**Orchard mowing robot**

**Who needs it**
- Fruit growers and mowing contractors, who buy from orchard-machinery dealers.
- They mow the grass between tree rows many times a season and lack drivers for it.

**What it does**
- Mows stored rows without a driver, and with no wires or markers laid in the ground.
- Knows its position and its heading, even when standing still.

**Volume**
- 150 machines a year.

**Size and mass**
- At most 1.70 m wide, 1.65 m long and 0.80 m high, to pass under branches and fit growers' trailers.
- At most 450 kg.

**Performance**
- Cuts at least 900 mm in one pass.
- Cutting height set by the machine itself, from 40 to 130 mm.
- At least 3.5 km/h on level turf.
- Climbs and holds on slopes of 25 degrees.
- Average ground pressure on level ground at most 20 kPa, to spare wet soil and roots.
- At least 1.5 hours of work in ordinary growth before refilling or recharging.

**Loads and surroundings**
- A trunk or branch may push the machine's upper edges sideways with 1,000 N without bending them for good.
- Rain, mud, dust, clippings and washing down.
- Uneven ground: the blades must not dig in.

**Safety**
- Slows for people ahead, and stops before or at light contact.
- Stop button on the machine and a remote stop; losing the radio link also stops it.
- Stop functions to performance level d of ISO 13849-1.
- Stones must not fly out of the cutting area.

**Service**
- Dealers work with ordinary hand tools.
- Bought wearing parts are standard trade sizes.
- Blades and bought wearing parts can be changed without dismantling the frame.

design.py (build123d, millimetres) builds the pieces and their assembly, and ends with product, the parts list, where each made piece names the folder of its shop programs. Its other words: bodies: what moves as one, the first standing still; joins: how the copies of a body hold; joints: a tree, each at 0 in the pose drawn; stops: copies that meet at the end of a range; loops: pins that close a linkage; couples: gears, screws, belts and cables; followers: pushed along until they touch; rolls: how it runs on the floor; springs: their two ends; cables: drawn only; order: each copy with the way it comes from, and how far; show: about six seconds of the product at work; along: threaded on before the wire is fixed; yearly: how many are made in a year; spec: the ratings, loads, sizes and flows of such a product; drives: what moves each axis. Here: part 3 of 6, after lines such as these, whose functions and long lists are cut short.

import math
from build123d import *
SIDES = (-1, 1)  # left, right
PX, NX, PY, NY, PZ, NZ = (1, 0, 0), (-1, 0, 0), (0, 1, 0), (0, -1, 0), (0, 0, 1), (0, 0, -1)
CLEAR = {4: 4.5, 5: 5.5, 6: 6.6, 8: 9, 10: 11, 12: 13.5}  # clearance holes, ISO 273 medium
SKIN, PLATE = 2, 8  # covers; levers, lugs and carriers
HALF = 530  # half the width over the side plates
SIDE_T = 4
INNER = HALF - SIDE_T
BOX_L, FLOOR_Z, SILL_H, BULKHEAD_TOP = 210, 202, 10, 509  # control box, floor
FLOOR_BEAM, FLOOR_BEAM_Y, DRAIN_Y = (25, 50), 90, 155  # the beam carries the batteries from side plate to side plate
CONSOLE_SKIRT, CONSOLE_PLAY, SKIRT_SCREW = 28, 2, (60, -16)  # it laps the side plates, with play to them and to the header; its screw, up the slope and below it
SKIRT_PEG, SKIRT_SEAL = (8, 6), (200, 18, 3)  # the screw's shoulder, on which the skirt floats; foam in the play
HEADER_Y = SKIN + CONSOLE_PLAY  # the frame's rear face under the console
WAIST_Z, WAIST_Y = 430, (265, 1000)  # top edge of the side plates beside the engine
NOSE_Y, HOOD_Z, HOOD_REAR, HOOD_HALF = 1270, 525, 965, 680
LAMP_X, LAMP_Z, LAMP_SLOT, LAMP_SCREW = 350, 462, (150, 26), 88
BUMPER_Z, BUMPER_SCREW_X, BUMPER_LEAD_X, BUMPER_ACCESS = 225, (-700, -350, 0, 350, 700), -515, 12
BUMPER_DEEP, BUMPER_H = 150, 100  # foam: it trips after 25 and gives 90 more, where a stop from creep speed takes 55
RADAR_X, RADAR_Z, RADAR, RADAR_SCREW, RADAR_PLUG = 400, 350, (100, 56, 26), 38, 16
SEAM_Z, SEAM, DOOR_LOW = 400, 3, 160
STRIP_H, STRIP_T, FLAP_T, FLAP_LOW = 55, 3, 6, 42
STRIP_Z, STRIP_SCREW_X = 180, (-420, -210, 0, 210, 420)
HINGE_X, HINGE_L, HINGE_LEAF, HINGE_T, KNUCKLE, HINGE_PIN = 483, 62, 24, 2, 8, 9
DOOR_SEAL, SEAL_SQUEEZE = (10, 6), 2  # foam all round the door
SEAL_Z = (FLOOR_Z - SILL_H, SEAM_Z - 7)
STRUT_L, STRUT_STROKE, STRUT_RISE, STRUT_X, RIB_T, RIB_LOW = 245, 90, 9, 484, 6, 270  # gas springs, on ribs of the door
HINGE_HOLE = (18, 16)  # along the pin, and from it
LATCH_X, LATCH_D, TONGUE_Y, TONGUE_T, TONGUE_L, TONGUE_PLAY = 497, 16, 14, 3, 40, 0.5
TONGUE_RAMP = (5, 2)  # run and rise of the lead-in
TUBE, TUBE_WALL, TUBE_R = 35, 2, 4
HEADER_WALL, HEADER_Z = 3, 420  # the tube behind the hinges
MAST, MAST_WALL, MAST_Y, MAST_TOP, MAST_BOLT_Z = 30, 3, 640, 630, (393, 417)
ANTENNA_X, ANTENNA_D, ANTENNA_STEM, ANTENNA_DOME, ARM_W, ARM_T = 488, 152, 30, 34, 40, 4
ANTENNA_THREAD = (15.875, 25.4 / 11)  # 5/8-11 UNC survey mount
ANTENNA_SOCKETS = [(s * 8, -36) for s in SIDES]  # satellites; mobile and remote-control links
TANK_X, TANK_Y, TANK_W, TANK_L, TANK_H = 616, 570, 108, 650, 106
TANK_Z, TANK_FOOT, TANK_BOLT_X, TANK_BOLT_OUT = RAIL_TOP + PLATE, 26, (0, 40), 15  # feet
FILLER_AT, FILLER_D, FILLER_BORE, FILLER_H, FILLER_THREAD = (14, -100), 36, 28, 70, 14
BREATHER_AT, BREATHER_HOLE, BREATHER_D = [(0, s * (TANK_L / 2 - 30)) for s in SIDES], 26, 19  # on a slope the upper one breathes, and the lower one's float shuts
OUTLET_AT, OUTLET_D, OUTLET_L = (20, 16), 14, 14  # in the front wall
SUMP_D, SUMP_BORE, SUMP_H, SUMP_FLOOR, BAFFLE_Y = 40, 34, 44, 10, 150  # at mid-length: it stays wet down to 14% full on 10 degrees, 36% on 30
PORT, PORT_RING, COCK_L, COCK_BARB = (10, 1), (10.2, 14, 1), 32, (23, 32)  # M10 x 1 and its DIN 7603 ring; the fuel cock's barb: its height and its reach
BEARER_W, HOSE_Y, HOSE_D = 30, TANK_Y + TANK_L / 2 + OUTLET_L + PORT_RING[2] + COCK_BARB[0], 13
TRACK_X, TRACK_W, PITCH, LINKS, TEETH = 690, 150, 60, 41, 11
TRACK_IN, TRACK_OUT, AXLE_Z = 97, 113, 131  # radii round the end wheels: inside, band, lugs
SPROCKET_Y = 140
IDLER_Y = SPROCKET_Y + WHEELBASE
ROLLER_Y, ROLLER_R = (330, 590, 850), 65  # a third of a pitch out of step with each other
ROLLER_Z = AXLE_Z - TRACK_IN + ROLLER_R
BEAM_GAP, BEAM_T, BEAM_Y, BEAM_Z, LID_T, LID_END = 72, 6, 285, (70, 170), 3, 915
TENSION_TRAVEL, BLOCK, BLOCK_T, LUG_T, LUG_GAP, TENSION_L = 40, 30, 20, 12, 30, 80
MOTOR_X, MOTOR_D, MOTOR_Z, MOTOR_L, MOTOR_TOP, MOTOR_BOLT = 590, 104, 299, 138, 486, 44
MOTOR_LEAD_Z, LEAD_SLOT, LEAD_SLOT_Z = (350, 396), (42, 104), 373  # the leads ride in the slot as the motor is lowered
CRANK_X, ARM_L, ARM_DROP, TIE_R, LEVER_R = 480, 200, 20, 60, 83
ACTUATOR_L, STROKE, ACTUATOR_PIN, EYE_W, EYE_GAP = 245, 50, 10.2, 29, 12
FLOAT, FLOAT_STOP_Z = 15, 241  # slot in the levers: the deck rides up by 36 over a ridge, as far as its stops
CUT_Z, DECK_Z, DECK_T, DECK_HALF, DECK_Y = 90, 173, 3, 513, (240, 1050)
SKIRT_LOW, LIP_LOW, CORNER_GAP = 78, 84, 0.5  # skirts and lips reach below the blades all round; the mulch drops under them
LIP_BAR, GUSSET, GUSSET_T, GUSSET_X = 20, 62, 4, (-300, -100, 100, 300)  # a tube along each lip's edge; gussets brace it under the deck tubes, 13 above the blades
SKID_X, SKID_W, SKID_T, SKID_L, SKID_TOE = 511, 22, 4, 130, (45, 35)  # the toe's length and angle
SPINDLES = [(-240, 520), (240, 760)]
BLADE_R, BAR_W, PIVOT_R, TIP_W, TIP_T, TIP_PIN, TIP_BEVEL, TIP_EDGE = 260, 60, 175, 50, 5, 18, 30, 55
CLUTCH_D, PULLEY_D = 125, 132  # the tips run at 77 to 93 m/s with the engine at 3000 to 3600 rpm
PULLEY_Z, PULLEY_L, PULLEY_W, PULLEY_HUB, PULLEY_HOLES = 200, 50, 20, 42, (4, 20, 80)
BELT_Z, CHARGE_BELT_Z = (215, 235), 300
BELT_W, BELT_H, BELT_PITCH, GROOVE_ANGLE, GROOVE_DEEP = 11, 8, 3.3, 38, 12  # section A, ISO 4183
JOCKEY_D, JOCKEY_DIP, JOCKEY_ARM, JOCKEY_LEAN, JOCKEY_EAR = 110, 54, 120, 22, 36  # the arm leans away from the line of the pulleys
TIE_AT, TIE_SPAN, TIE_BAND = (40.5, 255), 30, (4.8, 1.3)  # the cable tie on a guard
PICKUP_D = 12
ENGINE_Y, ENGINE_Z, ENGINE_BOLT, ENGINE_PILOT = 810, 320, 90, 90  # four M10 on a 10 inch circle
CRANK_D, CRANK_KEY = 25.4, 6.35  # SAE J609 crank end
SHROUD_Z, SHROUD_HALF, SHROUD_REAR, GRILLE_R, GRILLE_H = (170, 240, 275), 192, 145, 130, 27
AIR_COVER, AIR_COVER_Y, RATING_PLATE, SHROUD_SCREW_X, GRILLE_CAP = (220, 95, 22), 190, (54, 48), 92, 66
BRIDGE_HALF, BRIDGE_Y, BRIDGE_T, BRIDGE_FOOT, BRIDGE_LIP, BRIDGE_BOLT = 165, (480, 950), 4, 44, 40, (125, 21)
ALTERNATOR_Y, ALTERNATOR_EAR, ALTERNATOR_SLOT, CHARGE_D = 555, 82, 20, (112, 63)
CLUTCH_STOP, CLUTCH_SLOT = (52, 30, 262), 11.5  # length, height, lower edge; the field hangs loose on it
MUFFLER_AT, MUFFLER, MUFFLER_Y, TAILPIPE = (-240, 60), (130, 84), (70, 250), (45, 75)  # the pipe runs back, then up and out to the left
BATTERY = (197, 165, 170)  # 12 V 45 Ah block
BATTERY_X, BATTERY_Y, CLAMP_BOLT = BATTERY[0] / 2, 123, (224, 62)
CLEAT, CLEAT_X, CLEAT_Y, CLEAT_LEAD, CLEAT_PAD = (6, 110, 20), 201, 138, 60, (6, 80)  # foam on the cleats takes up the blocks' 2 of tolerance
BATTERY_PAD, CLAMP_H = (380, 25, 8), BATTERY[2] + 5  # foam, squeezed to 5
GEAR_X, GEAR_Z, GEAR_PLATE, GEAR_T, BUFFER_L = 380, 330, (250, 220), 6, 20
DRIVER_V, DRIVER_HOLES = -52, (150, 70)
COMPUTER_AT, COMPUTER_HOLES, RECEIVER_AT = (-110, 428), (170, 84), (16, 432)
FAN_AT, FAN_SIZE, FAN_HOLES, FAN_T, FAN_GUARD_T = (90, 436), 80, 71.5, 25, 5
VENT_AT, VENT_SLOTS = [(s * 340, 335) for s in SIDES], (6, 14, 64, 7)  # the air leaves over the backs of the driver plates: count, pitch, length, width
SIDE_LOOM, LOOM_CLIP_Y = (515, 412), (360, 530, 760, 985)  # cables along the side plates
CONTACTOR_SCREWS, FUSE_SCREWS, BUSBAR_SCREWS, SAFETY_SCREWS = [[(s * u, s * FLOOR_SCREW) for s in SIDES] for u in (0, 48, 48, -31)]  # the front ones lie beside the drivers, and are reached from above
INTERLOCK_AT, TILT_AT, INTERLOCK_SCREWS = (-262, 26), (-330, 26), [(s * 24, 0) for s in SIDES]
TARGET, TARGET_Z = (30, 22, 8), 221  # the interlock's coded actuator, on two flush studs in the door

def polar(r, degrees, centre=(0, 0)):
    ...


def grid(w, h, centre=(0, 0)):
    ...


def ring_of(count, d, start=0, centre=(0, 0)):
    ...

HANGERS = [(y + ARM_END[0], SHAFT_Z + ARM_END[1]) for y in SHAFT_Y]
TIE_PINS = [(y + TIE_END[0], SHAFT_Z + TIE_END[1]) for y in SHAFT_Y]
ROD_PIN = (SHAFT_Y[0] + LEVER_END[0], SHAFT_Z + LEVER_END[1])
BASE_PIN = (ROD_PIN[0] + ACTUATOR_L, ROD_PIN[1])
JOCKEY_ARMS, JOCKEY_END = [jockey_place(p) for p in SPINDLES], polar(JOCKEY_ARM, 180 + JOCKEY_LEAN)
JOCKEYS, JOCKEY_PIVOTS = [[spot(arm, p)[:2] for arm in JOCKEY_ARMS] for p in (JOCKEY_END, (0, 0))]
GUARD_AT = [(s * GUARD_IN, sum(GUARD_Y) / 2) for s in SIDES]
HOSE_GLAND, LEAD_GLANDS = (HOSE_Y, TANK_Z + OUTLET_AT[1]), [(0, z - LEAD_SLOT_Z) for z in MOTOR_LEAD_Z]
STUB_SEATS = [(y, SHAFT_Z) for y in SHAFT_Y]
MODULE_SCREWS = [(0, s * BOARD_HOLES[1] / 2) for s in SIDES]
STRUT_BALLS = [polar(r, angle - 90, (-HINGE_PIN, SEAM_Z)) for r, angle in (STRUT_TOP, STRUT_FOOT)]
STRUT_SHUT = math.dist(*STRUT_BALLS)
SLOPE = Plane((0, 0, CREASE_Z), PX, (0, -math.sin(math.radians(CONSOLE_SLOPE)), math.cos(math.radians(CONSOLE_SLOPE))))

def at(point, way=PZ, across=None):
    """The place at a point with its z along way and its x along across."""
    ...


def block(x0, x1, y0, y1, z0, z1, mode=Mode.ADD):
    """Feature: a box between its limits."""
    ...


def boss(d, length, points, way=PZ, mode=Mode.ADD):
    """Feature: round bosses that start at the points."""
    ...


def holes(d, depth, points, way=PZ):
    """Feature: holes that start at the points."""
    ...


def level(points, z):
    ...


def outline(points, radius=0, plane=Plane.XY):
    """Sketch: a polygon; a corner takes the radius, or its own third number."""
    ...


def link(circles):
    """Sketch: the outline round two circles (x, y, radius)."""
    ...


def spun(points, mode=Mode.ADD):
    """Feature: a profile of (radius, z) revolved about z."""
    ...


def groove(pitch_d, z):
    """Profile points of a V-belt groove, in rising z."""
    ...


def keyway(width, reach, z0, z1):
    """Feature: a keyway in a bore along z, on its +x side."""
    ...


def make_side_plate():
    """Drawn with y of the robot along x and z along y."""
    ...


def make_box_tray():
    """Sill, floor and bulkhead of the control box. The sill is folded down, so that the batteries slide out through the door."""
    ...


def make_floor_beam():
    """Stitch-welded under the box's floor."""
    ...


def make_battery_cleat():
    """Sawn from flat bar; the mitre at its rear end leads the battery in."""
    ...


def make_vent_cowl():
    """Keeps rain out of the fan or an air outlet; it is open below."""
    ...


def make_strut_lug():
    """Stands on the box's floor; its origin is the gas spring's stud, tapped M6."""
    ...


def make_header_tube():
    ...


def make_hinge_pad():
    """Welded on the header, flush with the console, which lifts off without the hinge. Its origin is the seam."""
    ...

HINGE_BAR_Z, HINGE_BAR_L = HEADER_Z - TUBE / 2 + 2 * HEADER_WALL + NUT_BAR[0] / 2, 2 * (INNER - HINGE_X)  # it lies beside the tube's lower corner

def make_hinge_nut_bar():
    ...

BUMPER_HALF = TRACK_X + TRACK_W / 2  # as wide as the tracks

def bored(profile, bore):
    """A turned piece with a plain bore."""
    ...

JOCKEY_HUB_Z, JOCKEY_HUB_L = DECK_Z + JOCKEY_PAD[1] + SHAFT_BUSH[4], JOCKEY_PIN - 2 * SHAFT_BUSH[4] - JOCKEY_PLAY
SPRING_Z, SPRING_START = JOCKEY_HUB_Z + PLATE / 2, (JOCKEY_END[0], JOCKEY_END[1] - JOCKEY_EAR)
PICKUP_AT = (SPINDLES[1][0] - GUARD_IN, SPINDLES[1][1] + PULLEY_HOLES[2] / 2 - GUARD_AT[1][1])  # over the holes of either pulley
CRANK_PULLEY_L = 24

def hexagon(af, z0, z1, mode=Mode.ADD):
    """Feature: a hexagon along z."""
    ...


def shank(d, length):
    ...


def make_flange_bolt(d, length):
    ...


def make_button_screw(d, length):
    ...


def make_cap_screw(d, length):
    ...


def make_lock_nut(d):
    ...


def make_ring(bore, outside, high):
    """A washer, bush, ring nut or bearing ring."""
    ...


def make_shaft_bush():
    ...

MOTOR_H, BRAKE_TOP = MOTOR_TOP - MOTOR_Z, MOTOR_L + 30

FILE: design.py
def make_motor_encoder():
    return bored([(22, BRAKE_TOP), (22, BRAKE_TOP + 1.5), (20, BRAKE_TOP + 1.5), (20, BRAKE_TOP + 10)], 15)


def make_motor_cap():
    r = MOTOR_D / 2 - 1
    with BuildPart() as cap:
        spun([(r, MOTOR_L), (r, MOTOR_H - 7), (r - 3, MOTOR_H - 7), (r - 3, MOTOR_L)])
    return cap.part


def make_motor_lid():
    r = MOTOR_D / 2 - 1
    with BuildPart() as lid:
        spun([(0, MOTOR_H - 7), (r, MOTOR_H - 7), (r, MOTOR_H - 2), (r - 2, MOTOR_H), (0, MOTOR_H)])
        with BuildSketch(Plane.XY.offset(MOTOR_H)):
            for k in range(4):
                SlotArc(CenterArc((0, 0), r - 18, 90 * k + 22, 46), 16)
        extrude(amount=-4, mode=Mode.SUBTRACT)
    return lid.part


# ---------------------------------------------------------------- lift actuators: drawn from the base pin along z, pins along y, motor at +x

ROD_EYE = 22 + FLOAT
ACTUATOR_TUBE = (63, ACTUATOR_L - STROKE / 2 - ROD_EYE - 2)
ACTUATOR_NUT = (ACTUATOR_TUBE[0] + STROKE / 2, ACTUATOR_TUBE[0] + STROKE / 2 + 20)


def make_actuator_housing():
    with BuildPart() as housing:
        with BuildSketch(Plane.XY.offset(18)):
            with Locations((23, 0)):
                SlotCenterToCenter(46, 52)
        extrude(amount=45)  # gearbox and potentiometer
        block(-13, 13, -EYE_W / 2, EYE_W / 2, 0, 18)
        boss(26, EYE_W, [(0, -EYE_W / 2, 0)], PY)
        boss(40, ACTUATOR_TUBE[1] - ACTUATOR_TUBE[0], [(0, 0, ACTUATOR_TUBE[0])])
        holes(32.2, STROKE + 20, [(0, 0, ACTUATOR_TUBE[0])])  # the nut's travel between its limit switches
        holes(25.1, ACTUATOR_L, [(0, 0, ACTUATOR_TUBE[0])])
        block(-14, 14, -EYE_GAP / 2, EYE_GAP / 2, -14, 16, Mode.SUBTRACT)
        holes(ACTUATOR_PIN, EYE_W, [(0, -EYE_W / 2, 0)], PY)
    return housing.part


def make_actuator_motor():
    with BuildPart() as motor:
        boss(44, 92, [(46, 0, ACTUATOR_TUBE[0])])
        fillet(motor.edges().group_by(Axis.Z)[-1], 3)
    return motor.part


def make_actuator_rod():
    with BuildPart() as rod:
        boss(32, 20, [(0, 0, ACTUATOR_NUT[0])])
        boss(25, ACTUATOR_L - ROD_EYE - ACTUATOR_NUT[1], [(0, 0, ACTUATOR_NUT[1])])
        block(-12.5, 12.5, -EYE_W / 2, EYE_W / 2, ACTUATOR_L - ROD_EYE, ACTUATOR_L)
        boss(25, EYE_W, [(0, -EYE_W / 2, ACTUATOR_L)], PY)
        block(-14, 14, -EYE_GAP / 2, EYE_GAP / 2, ACTUATOR_L - ROD_EYE + 5, ACTUATOR_L + 14, Mode.SUBTRACT)
        holes(ACTUATOR_PIN, EYE_W, [(0, -EYE_W / 2, ACTUATOR_L)], PY)
    return rod.part


# ---------------------------------------------------------------- engine: drawn up from its mounting face, the cylinder toward +y

CRANK_END, CRANK_SHOULDER = -80, CHARGE_BELT_Z - PULLEY_W / 2 + CRANK_PULLEY_L - ENGINE_Z
CRANK_KEY_Z, CRANK_KEY_L = -44, 63
ENGINE_BOLTS = grid(2 * ENGINE_BOLT, 2 * ENGINE_BOLT)
STARTER_AT, DIPSTICK_AT, FILTER_AT = (158, -20), (-148, -108), (232, -90, 160)
FILTER_WAY = (Vector(-0.5, 0, 0.85)).normalized()
FUEL_VALVE_AT, FUEL_VALVE_L = (118, 238, 110), 40


def make_engine_crankcase():
    with BuildPart() as case:
        with BuildSketch():
            RectangleRounded(2 * ENGINE_BOLT + 40, 2 * ENGINE_BOLT + 40, 20)
        extrude(amount=24)  # sump flange
        with BuildSketch(Plane.XY.offset(24)):
            RectangleRounded(240, 250, 70)
        extrude(amount=SHROUD_Z[0] - 24)
        boss(ENGINE_PILOT, BRIDGE_T, [(0, 0, 0)], NZ)
        boss(104, 140, [(0, 110, 105)], PY)  # cylinder
        for y in range(132, 240, 12):
            block(-72, 72, y, y + 4, 42, SHROUD_Z[0] - 2)
        block(-68, 68, 240, 272, 45, SHROUD_Z[0])  # head
        extrude(outline([(-55, 58), (55, 58), (55, 156), (-55, 156)], 18, Plane.XZ.offset(-272)), -24)  # valve cover
        block(68, 150, 215, 262, 110, SHROUD_Z[0])  # carburettor
        boss(22, FUEL_VALVE_L, [FUEL_VALVE_AT], NZ)  # its shut-off solenoid
        holes(35.1, SHROUD_Z[0] + BRIDGE_T, [(0, 0, -BRIDGE_T)])
        holes(190, 110, [(0, 0, 36)])  # crank chamber
        holes(10, 20, level(ENGINE_BOLTS, 0))  # M10
    return case.part


def make_engine_crankshaft():
    with BuildPart() as crank:
        spun([(0, CRANK_END), (CRANK_D / 2, CRANK_END), (CRANK_D / 2, CRANK_SHOULDER), (17.5, CRANK_SHOULDER), (17.5, 36.1), (70, 36.1), (70, 145.9), (17.5, 145.9), (17.5, 180), (105, 180), (105, 225), (0, 225)])
        with PolarLocations(85, 16):
            with Locations((0, 0, 240)):
                Box(40, 3, 30)  # cooling fan on the flywheel
        holes(11.11, 32, [(0, 0, CRANK_END)])  # 7/16-20 UNF
        with BuildSketch(Plane.YZ.offset((CRANK_D - CRANK_KEY) / 2 - 0.3)):
            with Locations((0, CRANK_KEY_Z)):
                SlotOverall(CRANK_KEY_L, CRANK_KEY, rotation=90)
        extrude(amount=CRANK_KEY, mode=Mode.SUBTRACT)
    return crank.part


def shroud_plan(inset, z):
    w, rear = SHROUD_HALF - inset, SHROUD_REAR - inset / 4
    half = [(0.47 * w, -rear), (0.76 * w, -0.45 * rear), (w, 50), (w, 225 - inset), (0.62 * w, 290 - 1.5 * inset)]
    return outline(half + [(-x, y) for x, y in half[::-1]], 55, Plane.XY.offset(z))


def make_engine_shroud():
    low, shoulder, top = SHROUD_Z
    with BuildPart() as shroud:
        extrude(shroud_plan(0, low), shoulder - low)
        loft([shroud_plan(0, shoulder), shroud_plan(8, top - 12), shroud_plan(30, top)], ruled=True)
        extrude(shroud_plan(-2, top - 16), 4)  # rim
        wide, deep, high = AIR_COVER
        for rise, inset in ((0, 0), (high - 6, 8), (high, 24)):  # lid of the air cleaner
            with BuildSketch(Plane.XY.offset(top + rise)), Locations((0, AIR_COVER_Y)):
                RectangleRounded(wide - 2 * inset, deep - inset, 25)
        loft(ruled=True)
        with BuildSketch(Plane.XZ.offset(SHROUD_REAR - 1)), Locations((0, (low + top) / 2)):
            RectangleRounded(*RATING_PLATE, 3)
        extrude(amount=2)  # pad for the rating plate
        boss(12, 16, [(s * SHROUD_SCREW_X, 22 - SHROUD_REAR, low + 22) for s in SIDES], NY)  # screw heads
        holes(228, top - low, [(0, 0, low)])
    return shroud.part


def make_engine_grille():
    z, r = SHROUD_Z[2], GRILLE_R
    with BuildPart() as grille:
        spun([(r - 12, z), (r, z), (r - 3, z + 12), (r - 32, z + GRILLE_H - 4), (40, z + GRILLE_H), (0, z + GRILLE_H), (0, z + GRILLE_H - 5), (40, z + GRILLE_H - 5), (r - 34, z + GRILLE_H - 9), (r - 12, z + 8)])
        with BuildSketch(Plane.XY.offset(z)) as slots:
            for ring in range(r - 26, 40, -13):
                Circle(ring + 7)
                Circle(ring, mode=Mode.SUBTRACT)
            for angle in range(0, 180, 45):
                Rectangle(2 * r, 7, rotation=angle, mode=Mode.SUBTRACT)  # spokes
        extrude(slots.sketch, GRILLE_H, mode=Mode.SUBTRACT)
        spun([(0, z + GRILLE_H), (GRILLE_CAP / 2, z + GRILLE_H), (GRILLE_CAP / 2 - 3, z + GRILLE_H + 3), (0, z + GRILLE_H + 3)])  # centre cap
    return grille.part


def make_engine_starter():
    with BuildPart() as starter:
        boss(76, 125, [(*STARTER_AT, SHROUD_Z[0] - 125)])
        fillet(starter.edges().group_by(Axis.Z)[0], 8)
        boss(40, 70, [(STARTER_AT[0], STARTER_AT[1] - 55, 60)])  # solenoid
        boss(8, 14, [(STARTER_AT[0], STARTER_AT[1] - 55, 130)])  # terminal
    return starter.part


def make_engine_dipstick():
    with BuildPart() as dipstick:
        boss(20, 165, [(*DIPSTICK_AT, 60)])
        boss(36, 18, [(*DIPSTICK_AT, 225)])
        block(DIPSTICK_AT[0] - 20, DIPSTICK_AT[0] + 20, DIPSTICK_AT[1] - 3, DIPSTICK_AT[1] + 3, 243, 254)
        block(DIPSTICK_AT[0], -120, DIPSTICK_AT[1] - 6, DIPSTICK_AT[1] + 6, 60, 80)
        block(-130, -120, DIPSTICK_AT[1], -40, 60, 80)
    return dipstick.part


def make_engine_servo():
    """Throttle servo and ignition plug, on the shroud's right rear corner."""
    with BuildPart() as servo:
        block(128, 160, -128, -100, SHROUD_Z[0] + 45, SHROUD_Z[0] + 82)
        block(108, 134, -112, -100, SHROUD_Z[0] + 20, SHROUD_Z[0] + 60)
        add(make_engine_shroud(), mode=Mode.SUBTRACT)
    return servo.part


def make_engine_filter():
    """Inline fuel filter, on a clip from the starter."""
    start = Vector(FILTER_AT) - FILTER_WAY * 30
    with BuildPart() as fuel:
        boss(30, 60, [start], FILTER_WAY)
        fillet(fuel.edges().filter_by(GeomType.CIRCLE), 7)
        boss(8, 96, [start - FILTER_WAY * 18], FILTER_WAY)
        block(STARTER_AT[0], FILTER_AT[0], FILTER_AT[1] - 2, FILTER_AT[1] + 2, FILTER_AT[2] - 6, FILTER_AT[2] + 6)
        block(STARTER_AT[0] - 6, STARTER_AT[0] + 6, FILTER_AT[1] - 2, STARTER_AT[1] - 38, FILTER_AT[2] - 6, FILTER_AT[2] + 6)
    return fuel.part


def make_engine_muffler():
    """Its tailpipe ends in a spark arrester, and blows up and out of the open bay at every height of cut."""
    (x, z), (rear, front), (back, rise) = MUFFLER_AT, MUFFLER_Y, TAILPIPE
    way, elbow = Vector(-1, 0, 1).normalized(), Vector(x - 15, rear - back, z)
    with BuildPart() as muffler:
        with BuildSketch(Plane.XZ.offset(-front)):
            with Locations(MUFFLER_AT):
                SlotOverall(*MUFFLER)
        extrude(amount=front - rear)
        fillet(muffler.edges().filter_by(Plane.XZ), 8)
        boss(32, 145, [(-68, front + 6, z + 12)], NX)  # exhaust pipe
        boss(34, 42, [(-213, front + 24, z + 12)], NY)
        with BuildLine() as path:
            FilletPolyline(elbow + Vector(0, back, 0), elbow, elbow + way * rise, radius=30)
        with BuildSketch(Plane(elbow + way * rise, z_dir=way)) as section:
            Circle(14)
            Circle(12, mode=Mode.SUBTRACT)
        sweep(section.sketch, path.wire())
        boss(36, 36, [elbow + way * (rise - 35)], way)
        holes(24, 36, [elbow + way * (rise - 35)], way)
    return muffler.part


def make_engine_heat_shield():
    """Slotted sheet that stands off the muffler's top and outer side."""
    (x, z), (w, h), (rear, front) = MUFFLER_AT, MUFFLER, MUFFLER_Y
    with BuildPart() as shield:
        with BuildSketch(Plane.XZ.offset(10 - front)):
            with Locations(MUFFLER_AT):
                SlotOverall(w + 14, h + 14)
                SlotOverall(w + 12, h + 12, mode=Mode.SUBTRACT)
            with Locations((x - h / 2, z + h / 2 - 10)):
                Rectangle(w, h, mode=Mode.INTERSECT)
        extrude(amount=front - rear - 20)
        with BuildSketch(Plane.XY.offset(z + 10)):
            with Locations((x - 22, (rear + front) / 2)), GridLocations(0, 16, 1, 7):
                SlotOverall(56, 6)
        extrude(amount=h, mode=Mode.SUBTRACT)
        boss(10, 6.5, [(x, y, z + h / 2) for y in (rear + 22, front - 22)])
    return shield.part


CLUTCH_Z = (BELT_Z[0] - PULLEY_W / 2, CHARGE_BELT_Z - PULLEY_W / 2)


def make_clutch_rotor():
    """Sleeve, rotor and two-groove pulley, drawn engaged, at their height above the ground."""
    low, high = CLUTCH_Z
    rim = CLUTCH_D / 2 + BELT_PITCH
    with BuildPart() as rotor:
        spun([(5.75, low), (rim, low), *groove(CLUTCH_D, BELT_Z[0]), *groove(CLUTCH_D, BELT_Z[1]), (rim, low + 42), (72, low + 42), (72, low + 51), (70, low + 51), (70, low + 53), (72, low + 53), (72, low + 60),
              (20, low + 60), (20, high), (CRANK_D / 2, high), (CRANK_D / 2, ENGINE_Z + CRANK_END - 2), (5.75, ENGINE_Z + CRANK_END - 2)])
        keyway(CRANK_KEY, (CRANK_D + CRANK_KEY) / 2, ENGINE_Z + CRANK_END, high)
    return rotor.part

def make_clutch_field():
    low, high = CLUTCH_Z[0] + 60.2, CLUTCH_Z[1] - 0.2
    with BuildPart() as field:
        boss(140, high - low - 3, [(0, 0, low)])
        boss(52, high - low, [(0, 0, low)])
        block(-16, 16, 60, 108, high - 9, high - 3)  # torque arm
        block(-CLUTCH_SLOT / 2, CLUTCH_SLOT / 2, 80, 108, low, high, Mode.SUBTRACT)
        holes(40.1, high - low, [(0, 0, low)])
    return field.part


def make_alternator_case():
    with BuildPart() as case:
        spun([(8.55, 0), (58, 0), (62, 8), (62, 40), (60, 40), (60, 68), (62, 68), (62, 104), (54, 128), (0, 128), (0, 110), (8.55, 110), (8.55, 96), (46, 96), (46, 20), (8.55, 20)])
        for s in SIDES:
            block(s * 50, s * ALTERNATOR_EAR, -14, 14, 0, 12)
        boss(28, 12, [(s * ALTERNATOR_EAR, 0, 0) for s in SIDES])
        holes(CLEAR[8], 12, [(s * ALTERNATOR_EAR, 0, 0) for s in SIDES])
        with PolarLocations(60, 12, 15):
            with Locations((0, 0, 86)):
                Box(10, 9, 24, mode=Mode.SUBTRACT)  # cooling slots
        boss(8, 14, [(s * 25, -25, 128) for s in SIDES])  # terminals
    return case.part


def make_alternator_rotor():
    z, rim = CHARGE_BELT_Z - ENGINE_Z, CHARGE_D[1] / 2 + BELT_PITCH
    with BuildPart() as rotor:
        spun([(0, z - 10), (rim, z - 10), *groove(CHARGE_D[1], z), (rim, z + 10), (8.5, z + 10), (8.5, 20.1), (45.5, 20.1), (45.5, 95.9), (8.5, 95.9), (8.5, 109), (0, 109)])
    return rotor.part


JOCKEY_Z, JOCKEY_FOOT = (BELT_Z[0] - 12, BELT_Z[1] + 12), JOCKEY_HUB_Z + PLATE


def make_jockey_post():
    with BuildPart() as post:
        spun([(0, JOCKEY_FOOT), (17, JOCKEY_FOOT), (17, JOCKEY_Z[0] - 0.1), (8.5, JOCKEY_Z[0] - 0.1), (8.5, JOCKEY_Z[1] + 0.1), (13, JOCKEY_Z[1] + 0.1), (13, JOCKEY_Z[1] + 4), (0, JOCKEY_Z[1] + 4)])
        holes(10, 22, [(0, 0, JOCKEY_FOOT)])  # M10
    return post.part


def make_jockey_roller():
    (low, high), rim, middle = JOCKEY_Z, JOCKEY_D / 2, sum(JOCKEY_Z) / 2
    half = [(22, low), (22, middle - 2), (rim - 2, middle - 2), (rim - 2, low), (rim, low)]
    return bored(half + [(r, low + high - z) for r, z in half[::-1]], 17.1)


def make_belt(wheels):
    """Section A round wheels (x, y, pitch radius), anticlockwise; a negative radius bears on the belt's back."""
    runs = []
    for (x0, y0, r0), (x1, y1, r1) in zip(wheels, wheels[1:] + wheels[:1]):
        way = math.degrees(math.atan2(y1 - y0, x1 - x0) + math.asin((r0 - r1) / math.hypot(x1 - x0, y1 - y0)))
        runs.append((polar(r0, way - 90, (x0, y0)), polar(r1, way - 90, (x1, y1)), polar(1, way)))
    slope, under = math.tan(math.radians(GROOVE_ANGLE / 2)), BELT_PITCH - BELT_H
    section = [(r, s * (BELT_W / 2 + r * slope)) for r, s in ((BELT_PITCH, -1), (BELT_PITCH, 1), (under, 1), (under, -1))]
    start, _, way = runs[0]
    with BuildPart() as belt:
        with BuildLine() as path:
            for (a, b, along), (following, _, _) in zip(runs, runs[1:] + runs[:1]):
                Line(a, b)
                TangentArc(b, following, tangent=along)
        sweep(outline(section, plane=Plane((*start, 0), (way[1], -way[0], 0), (*way, 0))), path.wire())
    return belt.part


def make_blade_belt(side):
    return make_belt([(0, ENGINE_Y, CLUTCH_D / 2), (*SPINDLES[side], PULLEY_D / 2), (*JOCKEYS[side], -JOCKEY_D / 2 - BELT_PITCH)])


def make_alternator_belt():
    return make_belt([(0, ENGINE_Y, CHARGE_D[0] / 2), (0, ALTERNATOR_Y, CHARGE_D[1] / 2)])


PICKUP_L = 64


def make_pickup():
    with BuildPart() as pickup:
        boss(PICKUP_D, PICKUP_L, [(0, 0, 0)])
    return pickup.part


# ---------------------------------------------------------------- fittings on the body


def hinge_leaf(side, knuckles):
    """The pin runs along x; the leaves' backs lie on z = 0."""
    pitch = HINGE_L / 5
    with BuildPart() as leaf:
        block(-HINGE_L / 2, HINGE_L / 2, side * (KNUCKLE / 2 + 0.2), side * HINGE_LEAF, 0, HINGE_T)
        for k in knuckles:
            start = -HINGE_L / 2 + k * pitch + 0.05
            web = [(side * (KNUCKLE / 2 + 0.2), 0), (side * (KNUCKLE - 1), 0), (side * (KNUCKLE / 2 - 0.2), HINGE_PIN), (side, HINGE_PIN)]
            extrude(outline(web, plane=Plane.YZ.offset(start)), pitch - 0.1)
            boss(KNUCKLE, pitch - 0.1, [(start, 0, HINGE_PIN)], PX)
        holes(CLEAR[5], HINGE_T, [(s * HINGE_HOLE[0], side * HINGE_HOLE[1], 0) for s in SIDES])
        boss(4 if side > 0 else 4.06, HINGE_L - 0.1, [(0.05 - HINGE_L / 2, 0, HINGE_PIN)], PX, Mode.ADD if side > 0 else Mode.SUBTRACT)
    return leaf.part


def make_hinge_fixed_leaf():
    return hinge_leaf(1, (0, 2, 4))


def make_hinge_moving_leaf():
    return hinge_leaf(-1, (1, 3))


# A gas spring is drawn along z from the door's ball; its studs point to -x.
STRUT_TUBE, STRUT_GUIDE = (16, 136), 10


def strut_socket(z, way):
    """Feature: a ball socket at z, with its shank along way."""
    boss(13, 8, [(-2.4, 0, z)], PX)
    boss(8, STRUT_TUBE[0] - 5, [(0, 0, z + 5 * way)], (0, 0, way))
    with Locations((0, 0, z)):
        Sphere(4.1, mode=Mode.SUBTRACT)


def make_strut_tube():
    start, end = STRUT_TUBE
    with BuildPart() as tube:
        spun([(0, start), (7.5, start, 3), (7.5, end, 1.5), (3.05, end), (3.05, end - STRUT_GUIDE), (6.5, end - STRUT_GUIDE), (6.5, start + 4), (0, start + 4)])
        strut_socket(0, 1)
    return tube.part


def make_strut_rod():
    piston = STRUT_TUBE[1] - STRUT_GUIDE - (STRUT_L - STRUT_SHUT)
    with BuildPart() as rod:
        spun([(0, piston - 6), (6.45, piston - 6), (6.45, piston), (3, piston), (3, STRUT_SHUT - STRUT_TUBE[0]), (0, STRUT_SHUT - STRUT_TUBE[0])])
        strut_socket(STRUT_SHUT, -1)
    return rod.part


def make_strut_stud():
    with BuildPart() as stud:
        hexagon(8, 0, 3)
        shank(6, 8)
        boss(4.3, STRUT_RISE, [(0, 0, 0)])
        with Locations((0, 0, STRUT_RISE)):
            Sphere(4)
    return stud.part


# The latch is drawn along z from the door's outer face, inward.
LATCH_FACE = -FLAP_T - STRIP_T


def make_latch_housing():
    return bored([(9.5, LATCH_FACE - 4), (11, LATCH_FACE - 2), (11, LATCH_FACE), (LATCH_D / 2, LATCH_FACE), (LATCH_D / 2, TONGUE_Y - 0.1)], 10.1)


def make_latch_spindle():
    with BuildPart() as spindle:
        spun([(0, LATCH_FACE - 6), (7, LATCH_FACE - 6), (7, LATCH_FACE - 4.1), (5, LATCH_FACE - 4.1), (5, TONGUE_Y), (0, TONGUE_Y)])
        block(-3, 3, -3, 3, TONGUE_Y, TONGUE_Y + TONGUE_T)
        block(-7, 7, -1, 1, LATCH_FACE - 6, LATCH_FACE - 4.6, Mode.SUBTRACT)
    return spindle.part


def make_latch_tongue():
    """Its bevelled edge rides over the keeper and draws the door home."""
    run, rise = TONGUE_RAMP
    with BuildPart() as tongue:
        with BuildSketch(Plane.XY.offset(TONGUE_Y + rise)) as blade:
            with Locations((TONGUE_L / 2 - 4.5, 0)):
                SlotCenterToCenter(TONGUE_L - 9, 18)
        extrude(amount=TONGUE_T - rise)
        extrude(blade.sketch, -rise, taper=math.degrees(math.atan2(run, rise)))
        spun([(0, TONGUE_Y), (9, TONGUE_Y), (9, TONGUE_Y + TONGUE_T), (0, TONGUE_Y + TONGUE_T)])
        block(-3, 3, -3, 3, TONGUE_Y, TONGUE_Y + TONGUE_T, Mode.SUBTRACT)
    return tongue.part


def make_panel_body(collar, high, deep, d=22):
    """The threaded body of a panel fitting, with its collar on the panel."""
    with BuildPart() as body:
        spun([(0, -deep), (d / 2, -deep), (d / 2, 0), (collar / 2, 0), (collar / 2, high - 1), (collar / 2 - 1, high), (0, high)])
    return body.part


def make_stop_head():
    with BuildPart() as head:
        spun([(0, 6), (10, 6), (10, 10), (20, 10), (20, 17, 3), (11, 21, 10), (0, 21)])
    return head.part


def make_stop_contacts():
    with BuildPart() as contacts:
        block(-19, 19, -14, 14, -47, -16)
    return contacts.part


def make_lamp_lens():
    with BuildPart() as lens:
        spun([(0, 3), (11.5, 3), (11.5, 11, 5), (0, 11)])
    return lens.part


def make_switch_body():
    """Comes from behind the panel; the knob's ring holds it."""
    with BuildPart() as body:
        spun([(0, -44), (22, -44), (22, -SKIN), (11, -SKIN), (11, 9), (0, 9)])
        boss(10, 14, [(s * 12, 0, -44) for s in SIDES], NZ)
    return body.part


def make_switch_knob():
    with BuildPart() as knob:
        spun([(11, 0), (20, 0), (20, 13, 3), (0, 13), (0, 11), (11, 11)])
        block(-17, 17, -3.5, 3.5, 13, 19)
    return knob.part


def make_gauge_case():
    with BuildPart() as case:
        spun([(0, -38), (26, -38), (26, 0), (29, 0), (29, 6, 2), (23, 6), (23, 5), (24, 5), (24, 3), (0, 3)])
    return case.part


def make_gauge_dial():
    with BuildPart() as dial:
        boss(48, 2, [(0, 0, 3)])
        with Locations((0, 0, 5)), PolarLocations(19, 9, -30, 270):
            Box(6, 1, 1, mode=Mode.SUBTRACT)
        block(-0.8, 0.8, -4, 15, 5, 5.8)
    return dial.part


def make_display():
    with BuildPart() as display:
        with BuildSketch():
            RectangleRounded(118, 98, 4)
        extrude(amount=4)
        block(-52, 52, -42, 42, 3.6, 4, Mode.SUBTRACT)
        boss(22, 26, [(0, 0, 0)], NZ)
    return display.part


def make_antenna_base():
    with BuildPart() as base:
        spun([(0, 0), (15, 0), (15, 14), (30, 22), (ANTENNA_D / 2 - 4, ANTENNA_STEM), (0, ANTENNA_STEM)])
        holes(ANTENNA_THREAD[0], 18, [(0, 0, 0)])
        boss(12, 18, level(ANTENNA_SOCKETS, ANTENNA_STEM - 22))  # TNC sockets
    return base.part


def make_antenna_dome():
    r, z = ANTENNA_D / 2, ANTENNA_STEM
    with BuildPart() as dome:
        with BuildSketch(Plane.XZ):
            with BuildLine():
                Polyline((0, z + ANTENNA_DOME), (0, z), (r - 2, z), (r, z + 3), (r, z + 7))
                Spline((r, z + 7), (0.66 * r, z + 0.74 * ANTENNA_DOME), (0, z + ANTENNA_DOME), tangents=[(-0.5, 1), (-1, 0)])
            make_face()
        revolve(axis=Axis.Z)
    return dome.part


def make_fuel_cap():
    with BuildPart() as cap:
        spun([(FILLER_D / 2, -FILLER_THREAD), (23, -FILLER_THREAD), (23, 8, 4), (0, 8), (0, 0), (FILLER_D / 2, 0)])
        holes(5, 30, level(ring_of(12, 48), -FILLER_THREAD))
    return cap.part


def make_breather_grommet():
    """The top of the tank is z = 0."""
    r = BREATHER_HOLE / 2
    return bored([(r, -SKIN - 3), (r + 2, -SKIN), (r, -SKIN), (r, 0), (r + 3, 0), (r + 3, 2)], BREATHER_D)


def make_breather():
    """Its float cage hangs in the tank, and its bead catches under the grommet. Float and filter are left out"""
    r = BREATHER_D / 2
    with BuildPart() as breather:
        spun([(0, -32), (r, -32), (r, -SKIN - 7), (r + 1, -SKIN - 3), (r, -SKIN - 3), (r, 2), (14, 2), (14, 8, 3), (0, 8)])
        holes(4, BREATHER_D, [(-r, 0, z) for z in (-12, -26)], PX)
    return breather.part


COCK_PLUG, COCK_WAY, COCK_BEAD, COCK_D, SWIVEL = 12, 4.5, 6, 18, (26, 12)


def make_cock_body():
    """Screws into the outlet along z, down on its ring. The swivel lies between its two collars."""
    height = COCK_BARB[0]
    with BuildPart() as body:
        hexagon(17, 0, 12)
        boss(COCK_D, COCK_L - 12, [(0, 0, 12)])
        for s in SIDES:
            boss(COCK_D + 3, 3, [(0, 0, height + s * SWIVEL[1] / 2)], (0, 0, s))
        shank(PORT[0], 9)
        holes(COCK_PLUG + 0.05, COCK_L - 11, [(0, 0, 8)])
        holes(8.05, 3, [(0, 0, COCK_L)], NZ)
        holes(COCK_WAY, 17, [(0, 0, -9)])
        holes(COCK_WAY, COCK_D, [(0, 0, height)], NX)
    return body.part


def make_cock_swivel():
    """A banjo with a ring groove: its barb is turned to -x, wherever the body comes tight. Its two O-rings are left out"""
    height, reach = COCK_BARB
    with BuildPart() as swivel:
        boss(*SWIVEL, [(0, 0, height - SWIVEL[1] / 2)])
        boss(8, reach, [(0, 0, height)], NX)
        boss(9.4, 3, [(COCK_BEAD - reach, 0, height)], NX)
        holes(COCK_D + 0.05, COCK_L, [(0, 0, 0)])
        holes(COCK_D + 4, COCK_WAY + 0.5, [(0, 0, height - COCK_WAY / 2 - 0.25)])
        holes(COCK_WAY, reach, [(0, 0, height)], NX)
    return swivel.part


def make_cock_lever():
    """Its plug joins inlet and barb, and shuts the barb off in a quarter turn."""
    with BuildPart() as lever:
        spun([(0, 8.05), (COCK_PLUG / 2, 8.05), (COCK_PLUG / 2, COCK_L - 3.05), (4, COCK_L - 3.05), (4, COCK_L + 0.05), (7, COCK_L + 0.05), (7, COCK_L + 5), (0, COCK_L + 5)])
        block(-4, 4, -26, 0, COCK_L + 1, COCK_L + 5)
        holes(COCK_WAY, COCK_BARB[0] - 5, [(0, 0, 8)])
        holes(COCK_WAY, COCK_PLUG, [(0, 0, COCK_BARB[0])], NX)
    return lever.part


def make_headlamp():
    with BuildPart() as lamp:
        with BuildSketch():
            RectangleRounded(2 * LAMP_SCREW + 20, 46, 8)
        extrude(amount=30)
        with BuildSketch():
            RectangleRounded(LAMP_SLOT[0] - 1, LAMP_SLOT[1] - 1, 4)
        extrude(amount=-8)
        for level_z, margin, depth in ((24, 0, 4), (28, 3, 2)):  # seat of the lens, and the bezel over it
            with BuildSketch(Plane.XY.offset(level_z)):
                RectangleRounded(2 * (LAMP_SCREW - margin) + 8, 36 - 2 * margin, 6 - margin)
            extrude(amount=depth, mode=Mode.SUBTRACT)
        holes(5, 14, [(s * LAMP_SCREW, 0, 0) for s in SIDES])  # M5
    return lamp.part


def make_headlamp_lens():
    with BuildPart() as lens:
        with BuildSketch(Plane.XY.offset(24)):
            RectangleRounded(2 * LAMP_SCREW + 8, 36, 6)
        extrude(amount=4)
    return lens.part


def make_radar():
    with BuildPart() as radar:
        with BuildSketch():
            RectangleRounded(*RADAR[:2], 8)
        extrude(amount=RADAR[2])
        fillet(radar.edges().group_by(Axis.Z)[-1], 4)
        boss(RADAR_PLUG, 12, [(0, 0, 0)], NZ)
        holes(5, 14, [(s * RADAR_SCREW, 0, 0) for s in SIDES])  # M5
    return radar.part


def make_door_seal():
    """Stuck under the header tube, and drawn at its free thickness."""
    with BuildPart() as seal:
        block(-INNER, INNER, 0, DOOR_SEAL[0], -DOOR_SEAL[1], 0)
    return seal.part


def make_door_side_seal():
    """Stuck inside the door, along the side plates and the sill, and drawn at its free thickness."""
    (low, high), (wide, thick) = SEAL_Z, DOOR_SEAL
    with BuildPart() as seal:
        block(-HALF, HALF, SKIN, SKIN + thick, low, high)
        block(wide - HALF, HALF - wide, SKIN, SKIN + thick, low + wide, high, Mode.SUBTRACT)
    return seal.part


def make_skirt_seal():
    """Stuck inside a skirt of the console, and drawn at its free thickness. Its origin is the screw."""
    length, wide, thick = SKIRT_SEAL
    start = 10 - SKIRT_SCREW[0]
    with BuildPart() as seal:
        block(start, start + length, -wide / 2, wide / 2, -thick, 0)
        holes(SKIRT_PEG[0] + CONSOLE_PLAY, thick, [(0, 0, 0)], NZ)
    return seal.part


def make_cleat_pad():
    """Stuck on a cleat, and drawn at its free thickness."""
    with BuildPart() as pad:
        block(-CLEAT_PAD[0], 0, -CLEAT_PAD[1] / 2, CLEAT_PAD[1] / 2, 1 - CLEAT[2] / 2, CLEAT[2] / 2 - 1)
    return pad.part


def make_battery_pad():
    """Stuck under the clamp, and drawn at its free thickness."""
    with BuildPart() as pad:
        block(-BATTERY_PAD[0] / 2, BATTERY_PAD[0] / 2, 0, BATTERY_PAD[1], -BATTERY_PAD[2], 0)
    return pad.part


def make_hose_clip():
    """Its screw squeezes the hose onto the spigot; it is drawn at the hose's free size"""
    with BuildPart() as clip:
        boss(HOSE_D + 1.6, 9, [(0, 0, 0)])
        block(HOSE_D / 2, HOSE_D / 2 + 6, -5, 5, 1, 8)  # screw housing
        holes(HOSE_D, 9, [(0, 0, 0)])
    return clip.part


def make_edge_clip():
    """Pushed onto a side plate's top edge, whose inner corner is the origin; its tie holds the cables."""
    loop = (SIDE_LOOM[0] - 2 - INNER, -TIE_BAND[0] / 2, SIDE_LOOM[1] + 3 - WAIST_Z)
    with BuildPart() as clip:
        block(-1.5, SIDE_T + 1.5, -6, 6, -12, 1.5)
        block(0, SIDE_T, -6, 6, -12, 0, Mode.SUBTRACT)
        block(-6, -1, -4, 4, -12, -7)
        boss(18 + 2 * TIE_BAND[1], TIE_BAND[0], [loop], PY)
        holes(18, 8, [(loop[0], -4, loop[2])], PY)
    return clip.part


def make_cable_tie():
    """Round the cables and the strip of guard between two slots, whose top is z = 0."""
    (wide, thick), half = TIE_BAND, TIE_SPAN / 2
    with BuildPart() as tie:
        for grow, mode in ((thick, Mode.ADD), (0, Mode.SUBTRACT)):
            loop = [(-half - grow, -SKIN - grow, grow), (half + grow, -SKIN - grow, grow), (half + grow, 9 + grow), (-half - grow, 9 + grow)]
            extrude(outline(loop, 3 + grow, Plane.XZ), wide / 2, both=True, mode=mode)
        block(-4, 4, -4, 4, 9 + thick, 15)  # head
    return tie.part


def make_safety_edge():
    """A foam body on an aluminium rail, with its switching strip in the nose."""
    high = BUMPER_H / 2
    with BuildPart() as edge:
        extrude(outline([(-high, 0), (high, 0), (high, BUMPER_DEEP, 45), (-high, BUMPER_DEEP, 45)], plane=Plane.YZ), BUMPER_HALF, both=True)
        plan = [(-BUMPER_HALF, 0), (BUMPER_HALF, 0), (BUMPER_HALF, BUMPER_DEEP + 1, 50), (-BUMPER_HALF, BUMPER_DEEP + 1, 50)]
        extrude(outline(plan, plane=Plane.XZ), BUMPER_H, both=True, mode=Mode.INTERSECT)
        holes(6, 14, [(x, 0, 0) for x in BUMPER_SCREW_X])  # M6
    return edge.part


def make_grommet():
    """Slit, so that it goes round the lead behind its plug. Its groove begins at z = 0."""
    r, lip = BUMPER_ACCESS / 2, BUMPER_ACCESS / 2 + 1.5
    return bored([(lip, -2), (lip, 0), (r, 0), (r, TUBE_WALL), (lip, TUBE_WALL), (r, TUBE_WALL + 2)], 4)


# ---------------------------------------------------------------- electrics

POLE = (78, -25)  # battery terminals from the middle


def make_battery():
    with BuildPart() as battery:
        with BuildSketch():
            RectangleRounded(*BATTERY[:2], 6)
        extrude(amount=BATTERY[2])
        fillet(battery.edges().group_by(Axis.Z)[-1], 4.5)
        boss(16, 8, [(s * POLE[0], POLE[1], BATTERY[2]) for s in SIDES])
        holes(6, 10, [(s * POLE[0], POLE[1], BATTERY[2] + 8) for s in SIDES], NZ)  # M6
    return battery.part


BATTERY_FUSE_H, BATTERY_FUSE_X = 25, (-54, -28)  # for the main switch, and for the alternator


def make_battery_fuse():
    """Two cube fuses on a bar that is bolted to the plus pole."""
    with BuildPart() as fuse:
        extrude(link([(BATTERY_FUSE_X[0], 0, 11), (0, 0, 9)]), 3)
        with Locations(*[(x, 0, 10) for x in BATTERY_FUSE_X]):
            Box(20, 20, 16)
        boss(8, BATTERY_FUSE_H, [(x, 0, 0) for x in BATTERY_FUSE_X])
        holes(CLEAR[6], 3, [(0, 0, 0)])
    return fuse.part


def electric_unit(size, screws, posts=()):
    """A cased unit on a 3 mm foot with its screw holes; posts are terminal studs on its lid."""
    w, h, high = size
    with BuildPart() as unit:
        with BuildSketch():
            RectangleRounded(w, h, 4)
        extrude(amount=high)
        block(min(-w / 2 + 4, *[x - 7 for x, _ in screws]), max(w / 2 - 4, *[x + 7 for x, _ in screws]), min(y - 7 for _, y in screws), max(y + 7 for _, y in screws), 0, 3)
        holes(CLEAR[4], 3, level(screws, 0))
        if posts:
            boss(8, 8, level(posts, high))
    return unit.part


DRIVER, DRIVER_POSTS = (132, 92, 46), [(x, 28) for x in (-48, -24, 0, 24, 48)]  # studs uppermost: a socket reaches them from the door, over all that stands on the floor
MODULE, COMPUTER, CONTACTOR, SAFETY, INTERLOCK = (56, 62, 32), (152, 100, 44), (56, 62, 66), (76, 62, 56), (30, 24, 30)
CONTACT_X, STUD_X, FUSE_ROW, FUSE_H, BUSBAR_H = 16, (-42, -14, 14, 42), 16, 36, 18


def make_motor_driver():
    with BuildPart() as driver:
        add(electric_unit(DRIVER, grid(*DRIVER_HOLES), DRIVER_POSTS))
        with Locations((0, -10, DRIVER[2])), GridLocations(10, 0, 12, 1):
            Box(5, 44, 12, mode=Mode.SUBTRACT)  # fins
    return driver.part


def make_module():
    return electric_unit(MODULE, MODULE_SCREWS)


def make_computer():
    return electric_unit(COMPUTER, grid(*COMPUTER_HOLES))


def make_contactor():
    return electric_unit(CONTACTOR, CONTACTOR_SCREWS, [(s * CONTACT_X, 0) for s in SIDES])


def make_fuse_box():
    return electric_unit((110, 62, FUSE_H), FUSE_SCREWS, [(x, s * FUSE_ROW) for x in STUD_X for s in SIDES])


def make_busbar():
    return electric_unit((110, 62, BUSBAR_H), BUSBAR_SCREWS, [(x, 0) for x in STUD_X])


def make_safety_controller():
    return electric_unit(SAFETY, SAFETY_SCREWS)


def make_safety_switch():
    """The case of the door's interlock and of the tilt switch."""
    return electric_unit(INTERLOCK, INTERLOCK_SCREWS)


def make_interlock_actuator():
    """With the door shut it stands 4 from the interlock's face."""
    return electric_unit(TARGET, INTERLOCK_SCREWS)


def make_fan_guard():
    """Keeps fingers out of the fan; the filter mat in it, which stops chaff, is left out"""
    with BuildPart() as guard:
        with BuildSketch():
            RectangleRounded(FAN_SIZE, FAN_SIZE, 4)
            for k in range(-4, 5):
                with Locations((8 * k, 0)):
                    SlotOverall(2 * round(math.sqrt(37**2 - (8 * k) ** 2)), 6, rotation=90, mode=Mode.SUBTRACT)
        extrude(amount=FAN_GUARD_T)
        holes(CLEAR[4], FAN_GUARD_T, level(grid(FAN_HOLES, FAN_HOLES), 0))
    return guard.part


def make_fan():
    with BuildPart() as fan:
        with BuildSketch():
            RectangleRounded(FAN_SIZE, FAN_SIZE, 4)
            Circle(38, mode=Mode.SUBTRACT)
            Circle(17)
        extrude(amount=FAN_T)
        with Locations((0, 0, 1.5)), PolarLocations(27, 4, 45):
            Box(26, 4, 3)  # struts
        with Locations((0, 0, 14)), PolarLocations(26, 7):
            Box(21, 16, 1.5, rotation=(35, 0, 0))  # blades
        holes(CLEAR[4], FAN_T, level(grid(FAN_HOLES, FAN_HOLES), 0))
    return fan.part


# ---------------------------------------------------------------- places


def copies(piece, places):
    return [place * piece for place in places]


def outward(s, x, y, z):
    """On the left or right side, with z pointing out and y up."""
    return at((s * x, y, z), (s, 0, 0), (0, s, 0))


def inward(s, x, y, z):
    return at((s * x, y, z), (-s, 0, 0))


def lengthwise(s, x, t, y=0, z=0):
    """A plate of thickness t that stands along the robot, with its inner face x from the middle."""
    return at((x if s > 0 else -x - t, y, z), PX)


def on_output(s, x):
    return at((s * x, SPROCKET_Y, AXLE_Z), (s, 0, 0), NY)


def beside_wheel(wheels, x):
    """Both sides of each wheel, x from its middle, pointing away from it."""
    return [at((middle + k * x, y, z), (k, 0, 0)) for middle, y, z in wheels for k in SIDES]


def through_wheel(wheels, x):
    """Each wheel's axis, x outboard of its middle and pointing away from it; inboard if x is negative."""
    return [at((middle + x * math.copysign(1, middle), y, z), (math.copysign(1, x * middle), 0, 0)) for middle, y, z in wheels]


def on_panel(place, z=0, over=False):
    return Location(SLOPE) * Pos(*place, z) * Rot(180 * over, 0, 0)


def on_gear_plate(s, u=0, v=0, z=0):
    return at((s * GEAR_X + u, GEAR_FACE - z, GEAR_Z + v), NY)


ROLLERS = [(s * TRACK_X, y, ROLLER_Z) for s in SIDES for y in ROLLER_Y]
IDLERS = [(s * TRACK_X, IDLER_Y, AXLE_Z) for s in SIDES]
WHEELS = ROLLERS + IDLERS
BEAM_FACE = BEAM_GAP / 2 + BEAM_T
LUG_Y = IDLER_Y - BLOCK / 2 - LUG_GAP - LUG_T / 2
TENSIONERS = [(x + k * (BEAM_FACE + BLOCK_T / 2 + 2), z) for x, _, z in IDLERS for k in SIDES]
MOTORS = [Pos(s * MOTOR_X, SPROCKET_Y, MOTOR_Z) for s in SIDES]
LINK_PINS = [(s, y, z) for y, z in HANGERS + TIE_PINS for s in SIDES]
ACTUATORS = [at((s * CRANK_X, *BASE_PIN), NY, PZ) for s in SIDES]
ACTUATOR_PINS = [(s, y, z) for y, z in (BASE_PIN, ROD_PIN) for s in SIDES]
ENGINE, ON_CRANK, ALTERNATOR = [Pos(0, ENGINE_Y, ENGINE_Z)], [Pos(0, ENGINE_Y, 0)], [Pos(0, ALTERNATOR_Y, ENGINE_Z)]
HOUSINGS = [at((*p, 0), PZ, (s, 0, 0)) for s, p in zip(SIDES, SPINDLES)]
BLADES = [at((*p, 0), PZ, way) for p, way in zip(SPINDLES, (PX, PY))]
TIPS = [blade * Rot(0, 0, turn) * Pos(PIVOT_R, 0, 0) for blade in BLADES for turn in (0, 180)]
BELT_GUARDS = [at((*p, DECK_Z), PZ, (s, 0, 0)) for s, p in zip(SIDES, GUARD_AT)]
PICKUPS = [guard * Pos(*PICKUP_AT, -DECK_Z) for guard in BELT_GUARDS]
PICKUP_TIP = [z + PULLEY_W / 2 + 2 for z in BELT_Z]
TANK = Pos(TANK_X, TANK_Y, TANK_Z)
ANTENNAS = [Pos(s * ANTENNA_X, MAST_Y, MAST_TOP + ARM_T) for s in SIDES]
LATCHES = [at((s * LATCH_X, 0, STRIP_Z), PY, (s, 0, 0)) for s in SIDES]
HINGES = [at((s * HINGE_X, 0, SEAM_Z), NY) for s in SIDES]
HEADLAMPS = [at((s * LAMP_X, NOSE_Y, LAMP_Z), PY) for s in SIDES]
BULKHEAD, FLOOR = BOX_L - SKIN, FLOOR_Z + SKIN
GEAR_FACE = BULKHEAD - BUFFER_L - GEAR_T
BUMPER_Y = NOSE_Y - SKIN
CURTAIN_FACE = BUMPER_Y - FLAP_T - STRIP_T
RADARS = [at((s * RADAR_X, NOSE_Y, RADAR_Z), PY) for s in SIDES]
GLAND_PLATES = [at((s * INNER, SPROCKET_Y, LEAD_SLOT_Z), (-s, 0, 0), (0, -s, 0)) for s in SIDES]
LEAD_HOLES, SIGNAL_HOLES = [[plate * Pos(p) for plate in GLAND_PLATES] for p in LEAD_GLANDS]
POLES = [(s * BATTERY_X + k * POLE[0], BATTERY_Y + POLE[1], FLOOR + BATTERY[2] + 8) for s in SIDES for k in SIDES]
CLAMP_AT = Pos(0, BATTERY_Y - BATTERY[1] / 2, FLOOR + CLAMP_H)
OUTLET = TANK * at((OUTLET_AT[0], TANK_L / 2, OUTLET_AT[1]), PY)
COCK, DRAIN = OUTLET * Pos(0, 0, OUTLET_L + PORT_RING[2]), TANK * at((OUTLET_AT[0], 0, -SUMP_H), NZ)
HOSE_CLIPS = [COCK * at((COCK_BEAD + 8 - COCK_BARB[1], 0, COCK_BARB[0]), NX, NY)] + [ENGINE[0] * at(Vector(FILTER_AT) + FILTER_WAY * s * 34, FILTER_WAY * s) for s in SIDES]
TIE_Y = GUARD_AT[0][1] - TIE_AT[1]
CLEATS = [at((s * CLEAT_X, CLEAT_Y, FLOOR + CLEAT[2] / 2), (0, 0, s), (s, 0, 0)) for s in SIDES]
STRUT_WAY = tuple((Vector(0, *STRUT_BALLS[1]) - Vector(0, *STRUT_BALLS[0])).normalized())
STRUTS = [at((s * (STRUT_X + STRUT_RISE), *STRUT_BALLS[0]), STRUT_WAY, (s, 0, 0)) for s in SIDES]
SKIDS = [at((s * SKID_X, y - k, SKIRT_LOW), PZ, (k, 0, 0)) for k, y in zip(SIDES, DECK_Y) for s in SIDES]
GUSSETS = [at((x + k * GUSSET_T / 2, y - k * DECK_T, DECK_Z - DECK_T), (-k, 0, 0), (0, -k, 0)) for k, y in zip(SIDES, DECK_Y) for x in GUSSET_X]
STUB_FLANGES = [outward(s, HALF + PLATE, *seat) for seat in STUB_SEATS for s in SIDES]
BREATHERS = [TANK * Pos(*p, TANK_H) for p in BREATHER_AT]
SPRINGS = [arm * at((*SPRING_START, SPRING_Z), NY, PZ) for arm in JOCKEY_ARMS]

if __name__ == "__main__":
    m6, m10, m12, m10_lock, m6_lock, m8_lock = make_flange_bolt(6, 12), make_flange_bolt(10, 20), make_flange_bolt(12, 25), make_lock_nut(10), make_lock_nut(6), make_lock_nut(8)
    end_washer, m4, m5_button, m6_button = make_ring(13, 37, 3), make_cap_screw(4, 10), make_button_screw(5, 12), make_button_screw(6, 20)
    m12_lock, shaft_bush = make_lock_nut(12), make_shaft_bush()
    assembly = Compound(children=[
        Pos() * make_box_tray(),  # Box tray-1
        at((-INNER, FLOOR_BEAM_Y, FLOOR_Z - FLOOR_BEAM[1] / 2), PX) * make_floor_beam(),  # Floor beam-1
        *copies(make_battery_cleat(), CLEATS),  # Battery cleat
        *copies(make_vent_cowl(), [Pos(x, BOX_L, z) for x, z in (FAN_AT, *VENT_AT)]),  # Vent cowl
        *copies(make_strut_lug(), [lengthwise(s, STRUT_X - RIB_T, RIB_T, *STRUT_BALLS[1]) for s in SIDES]),  # Strut lug
        *copies(make_side_plate(), [lengthwise(s, INNER, SIDE_T) for s in SIDES]),  # Side plate
        at((-INNER, HEADER_Y + TUBE / 2, HEADER_Z), PX) * make_header_tube(),  # Header tube-1

        *copies(make_hinge_nut_bar(), [at((x, HEADER_Y + HEADER_WALL, HINGE_BAR_Z), PX) for x in (-INNER, INNER - HINGE_BAR_L)]),  # Hinge nut bar
        *copies(make_hinge_pad(), [p * Pos(0, 0, -HEADER_Y) for p in HINGES]),  # Hinge pad
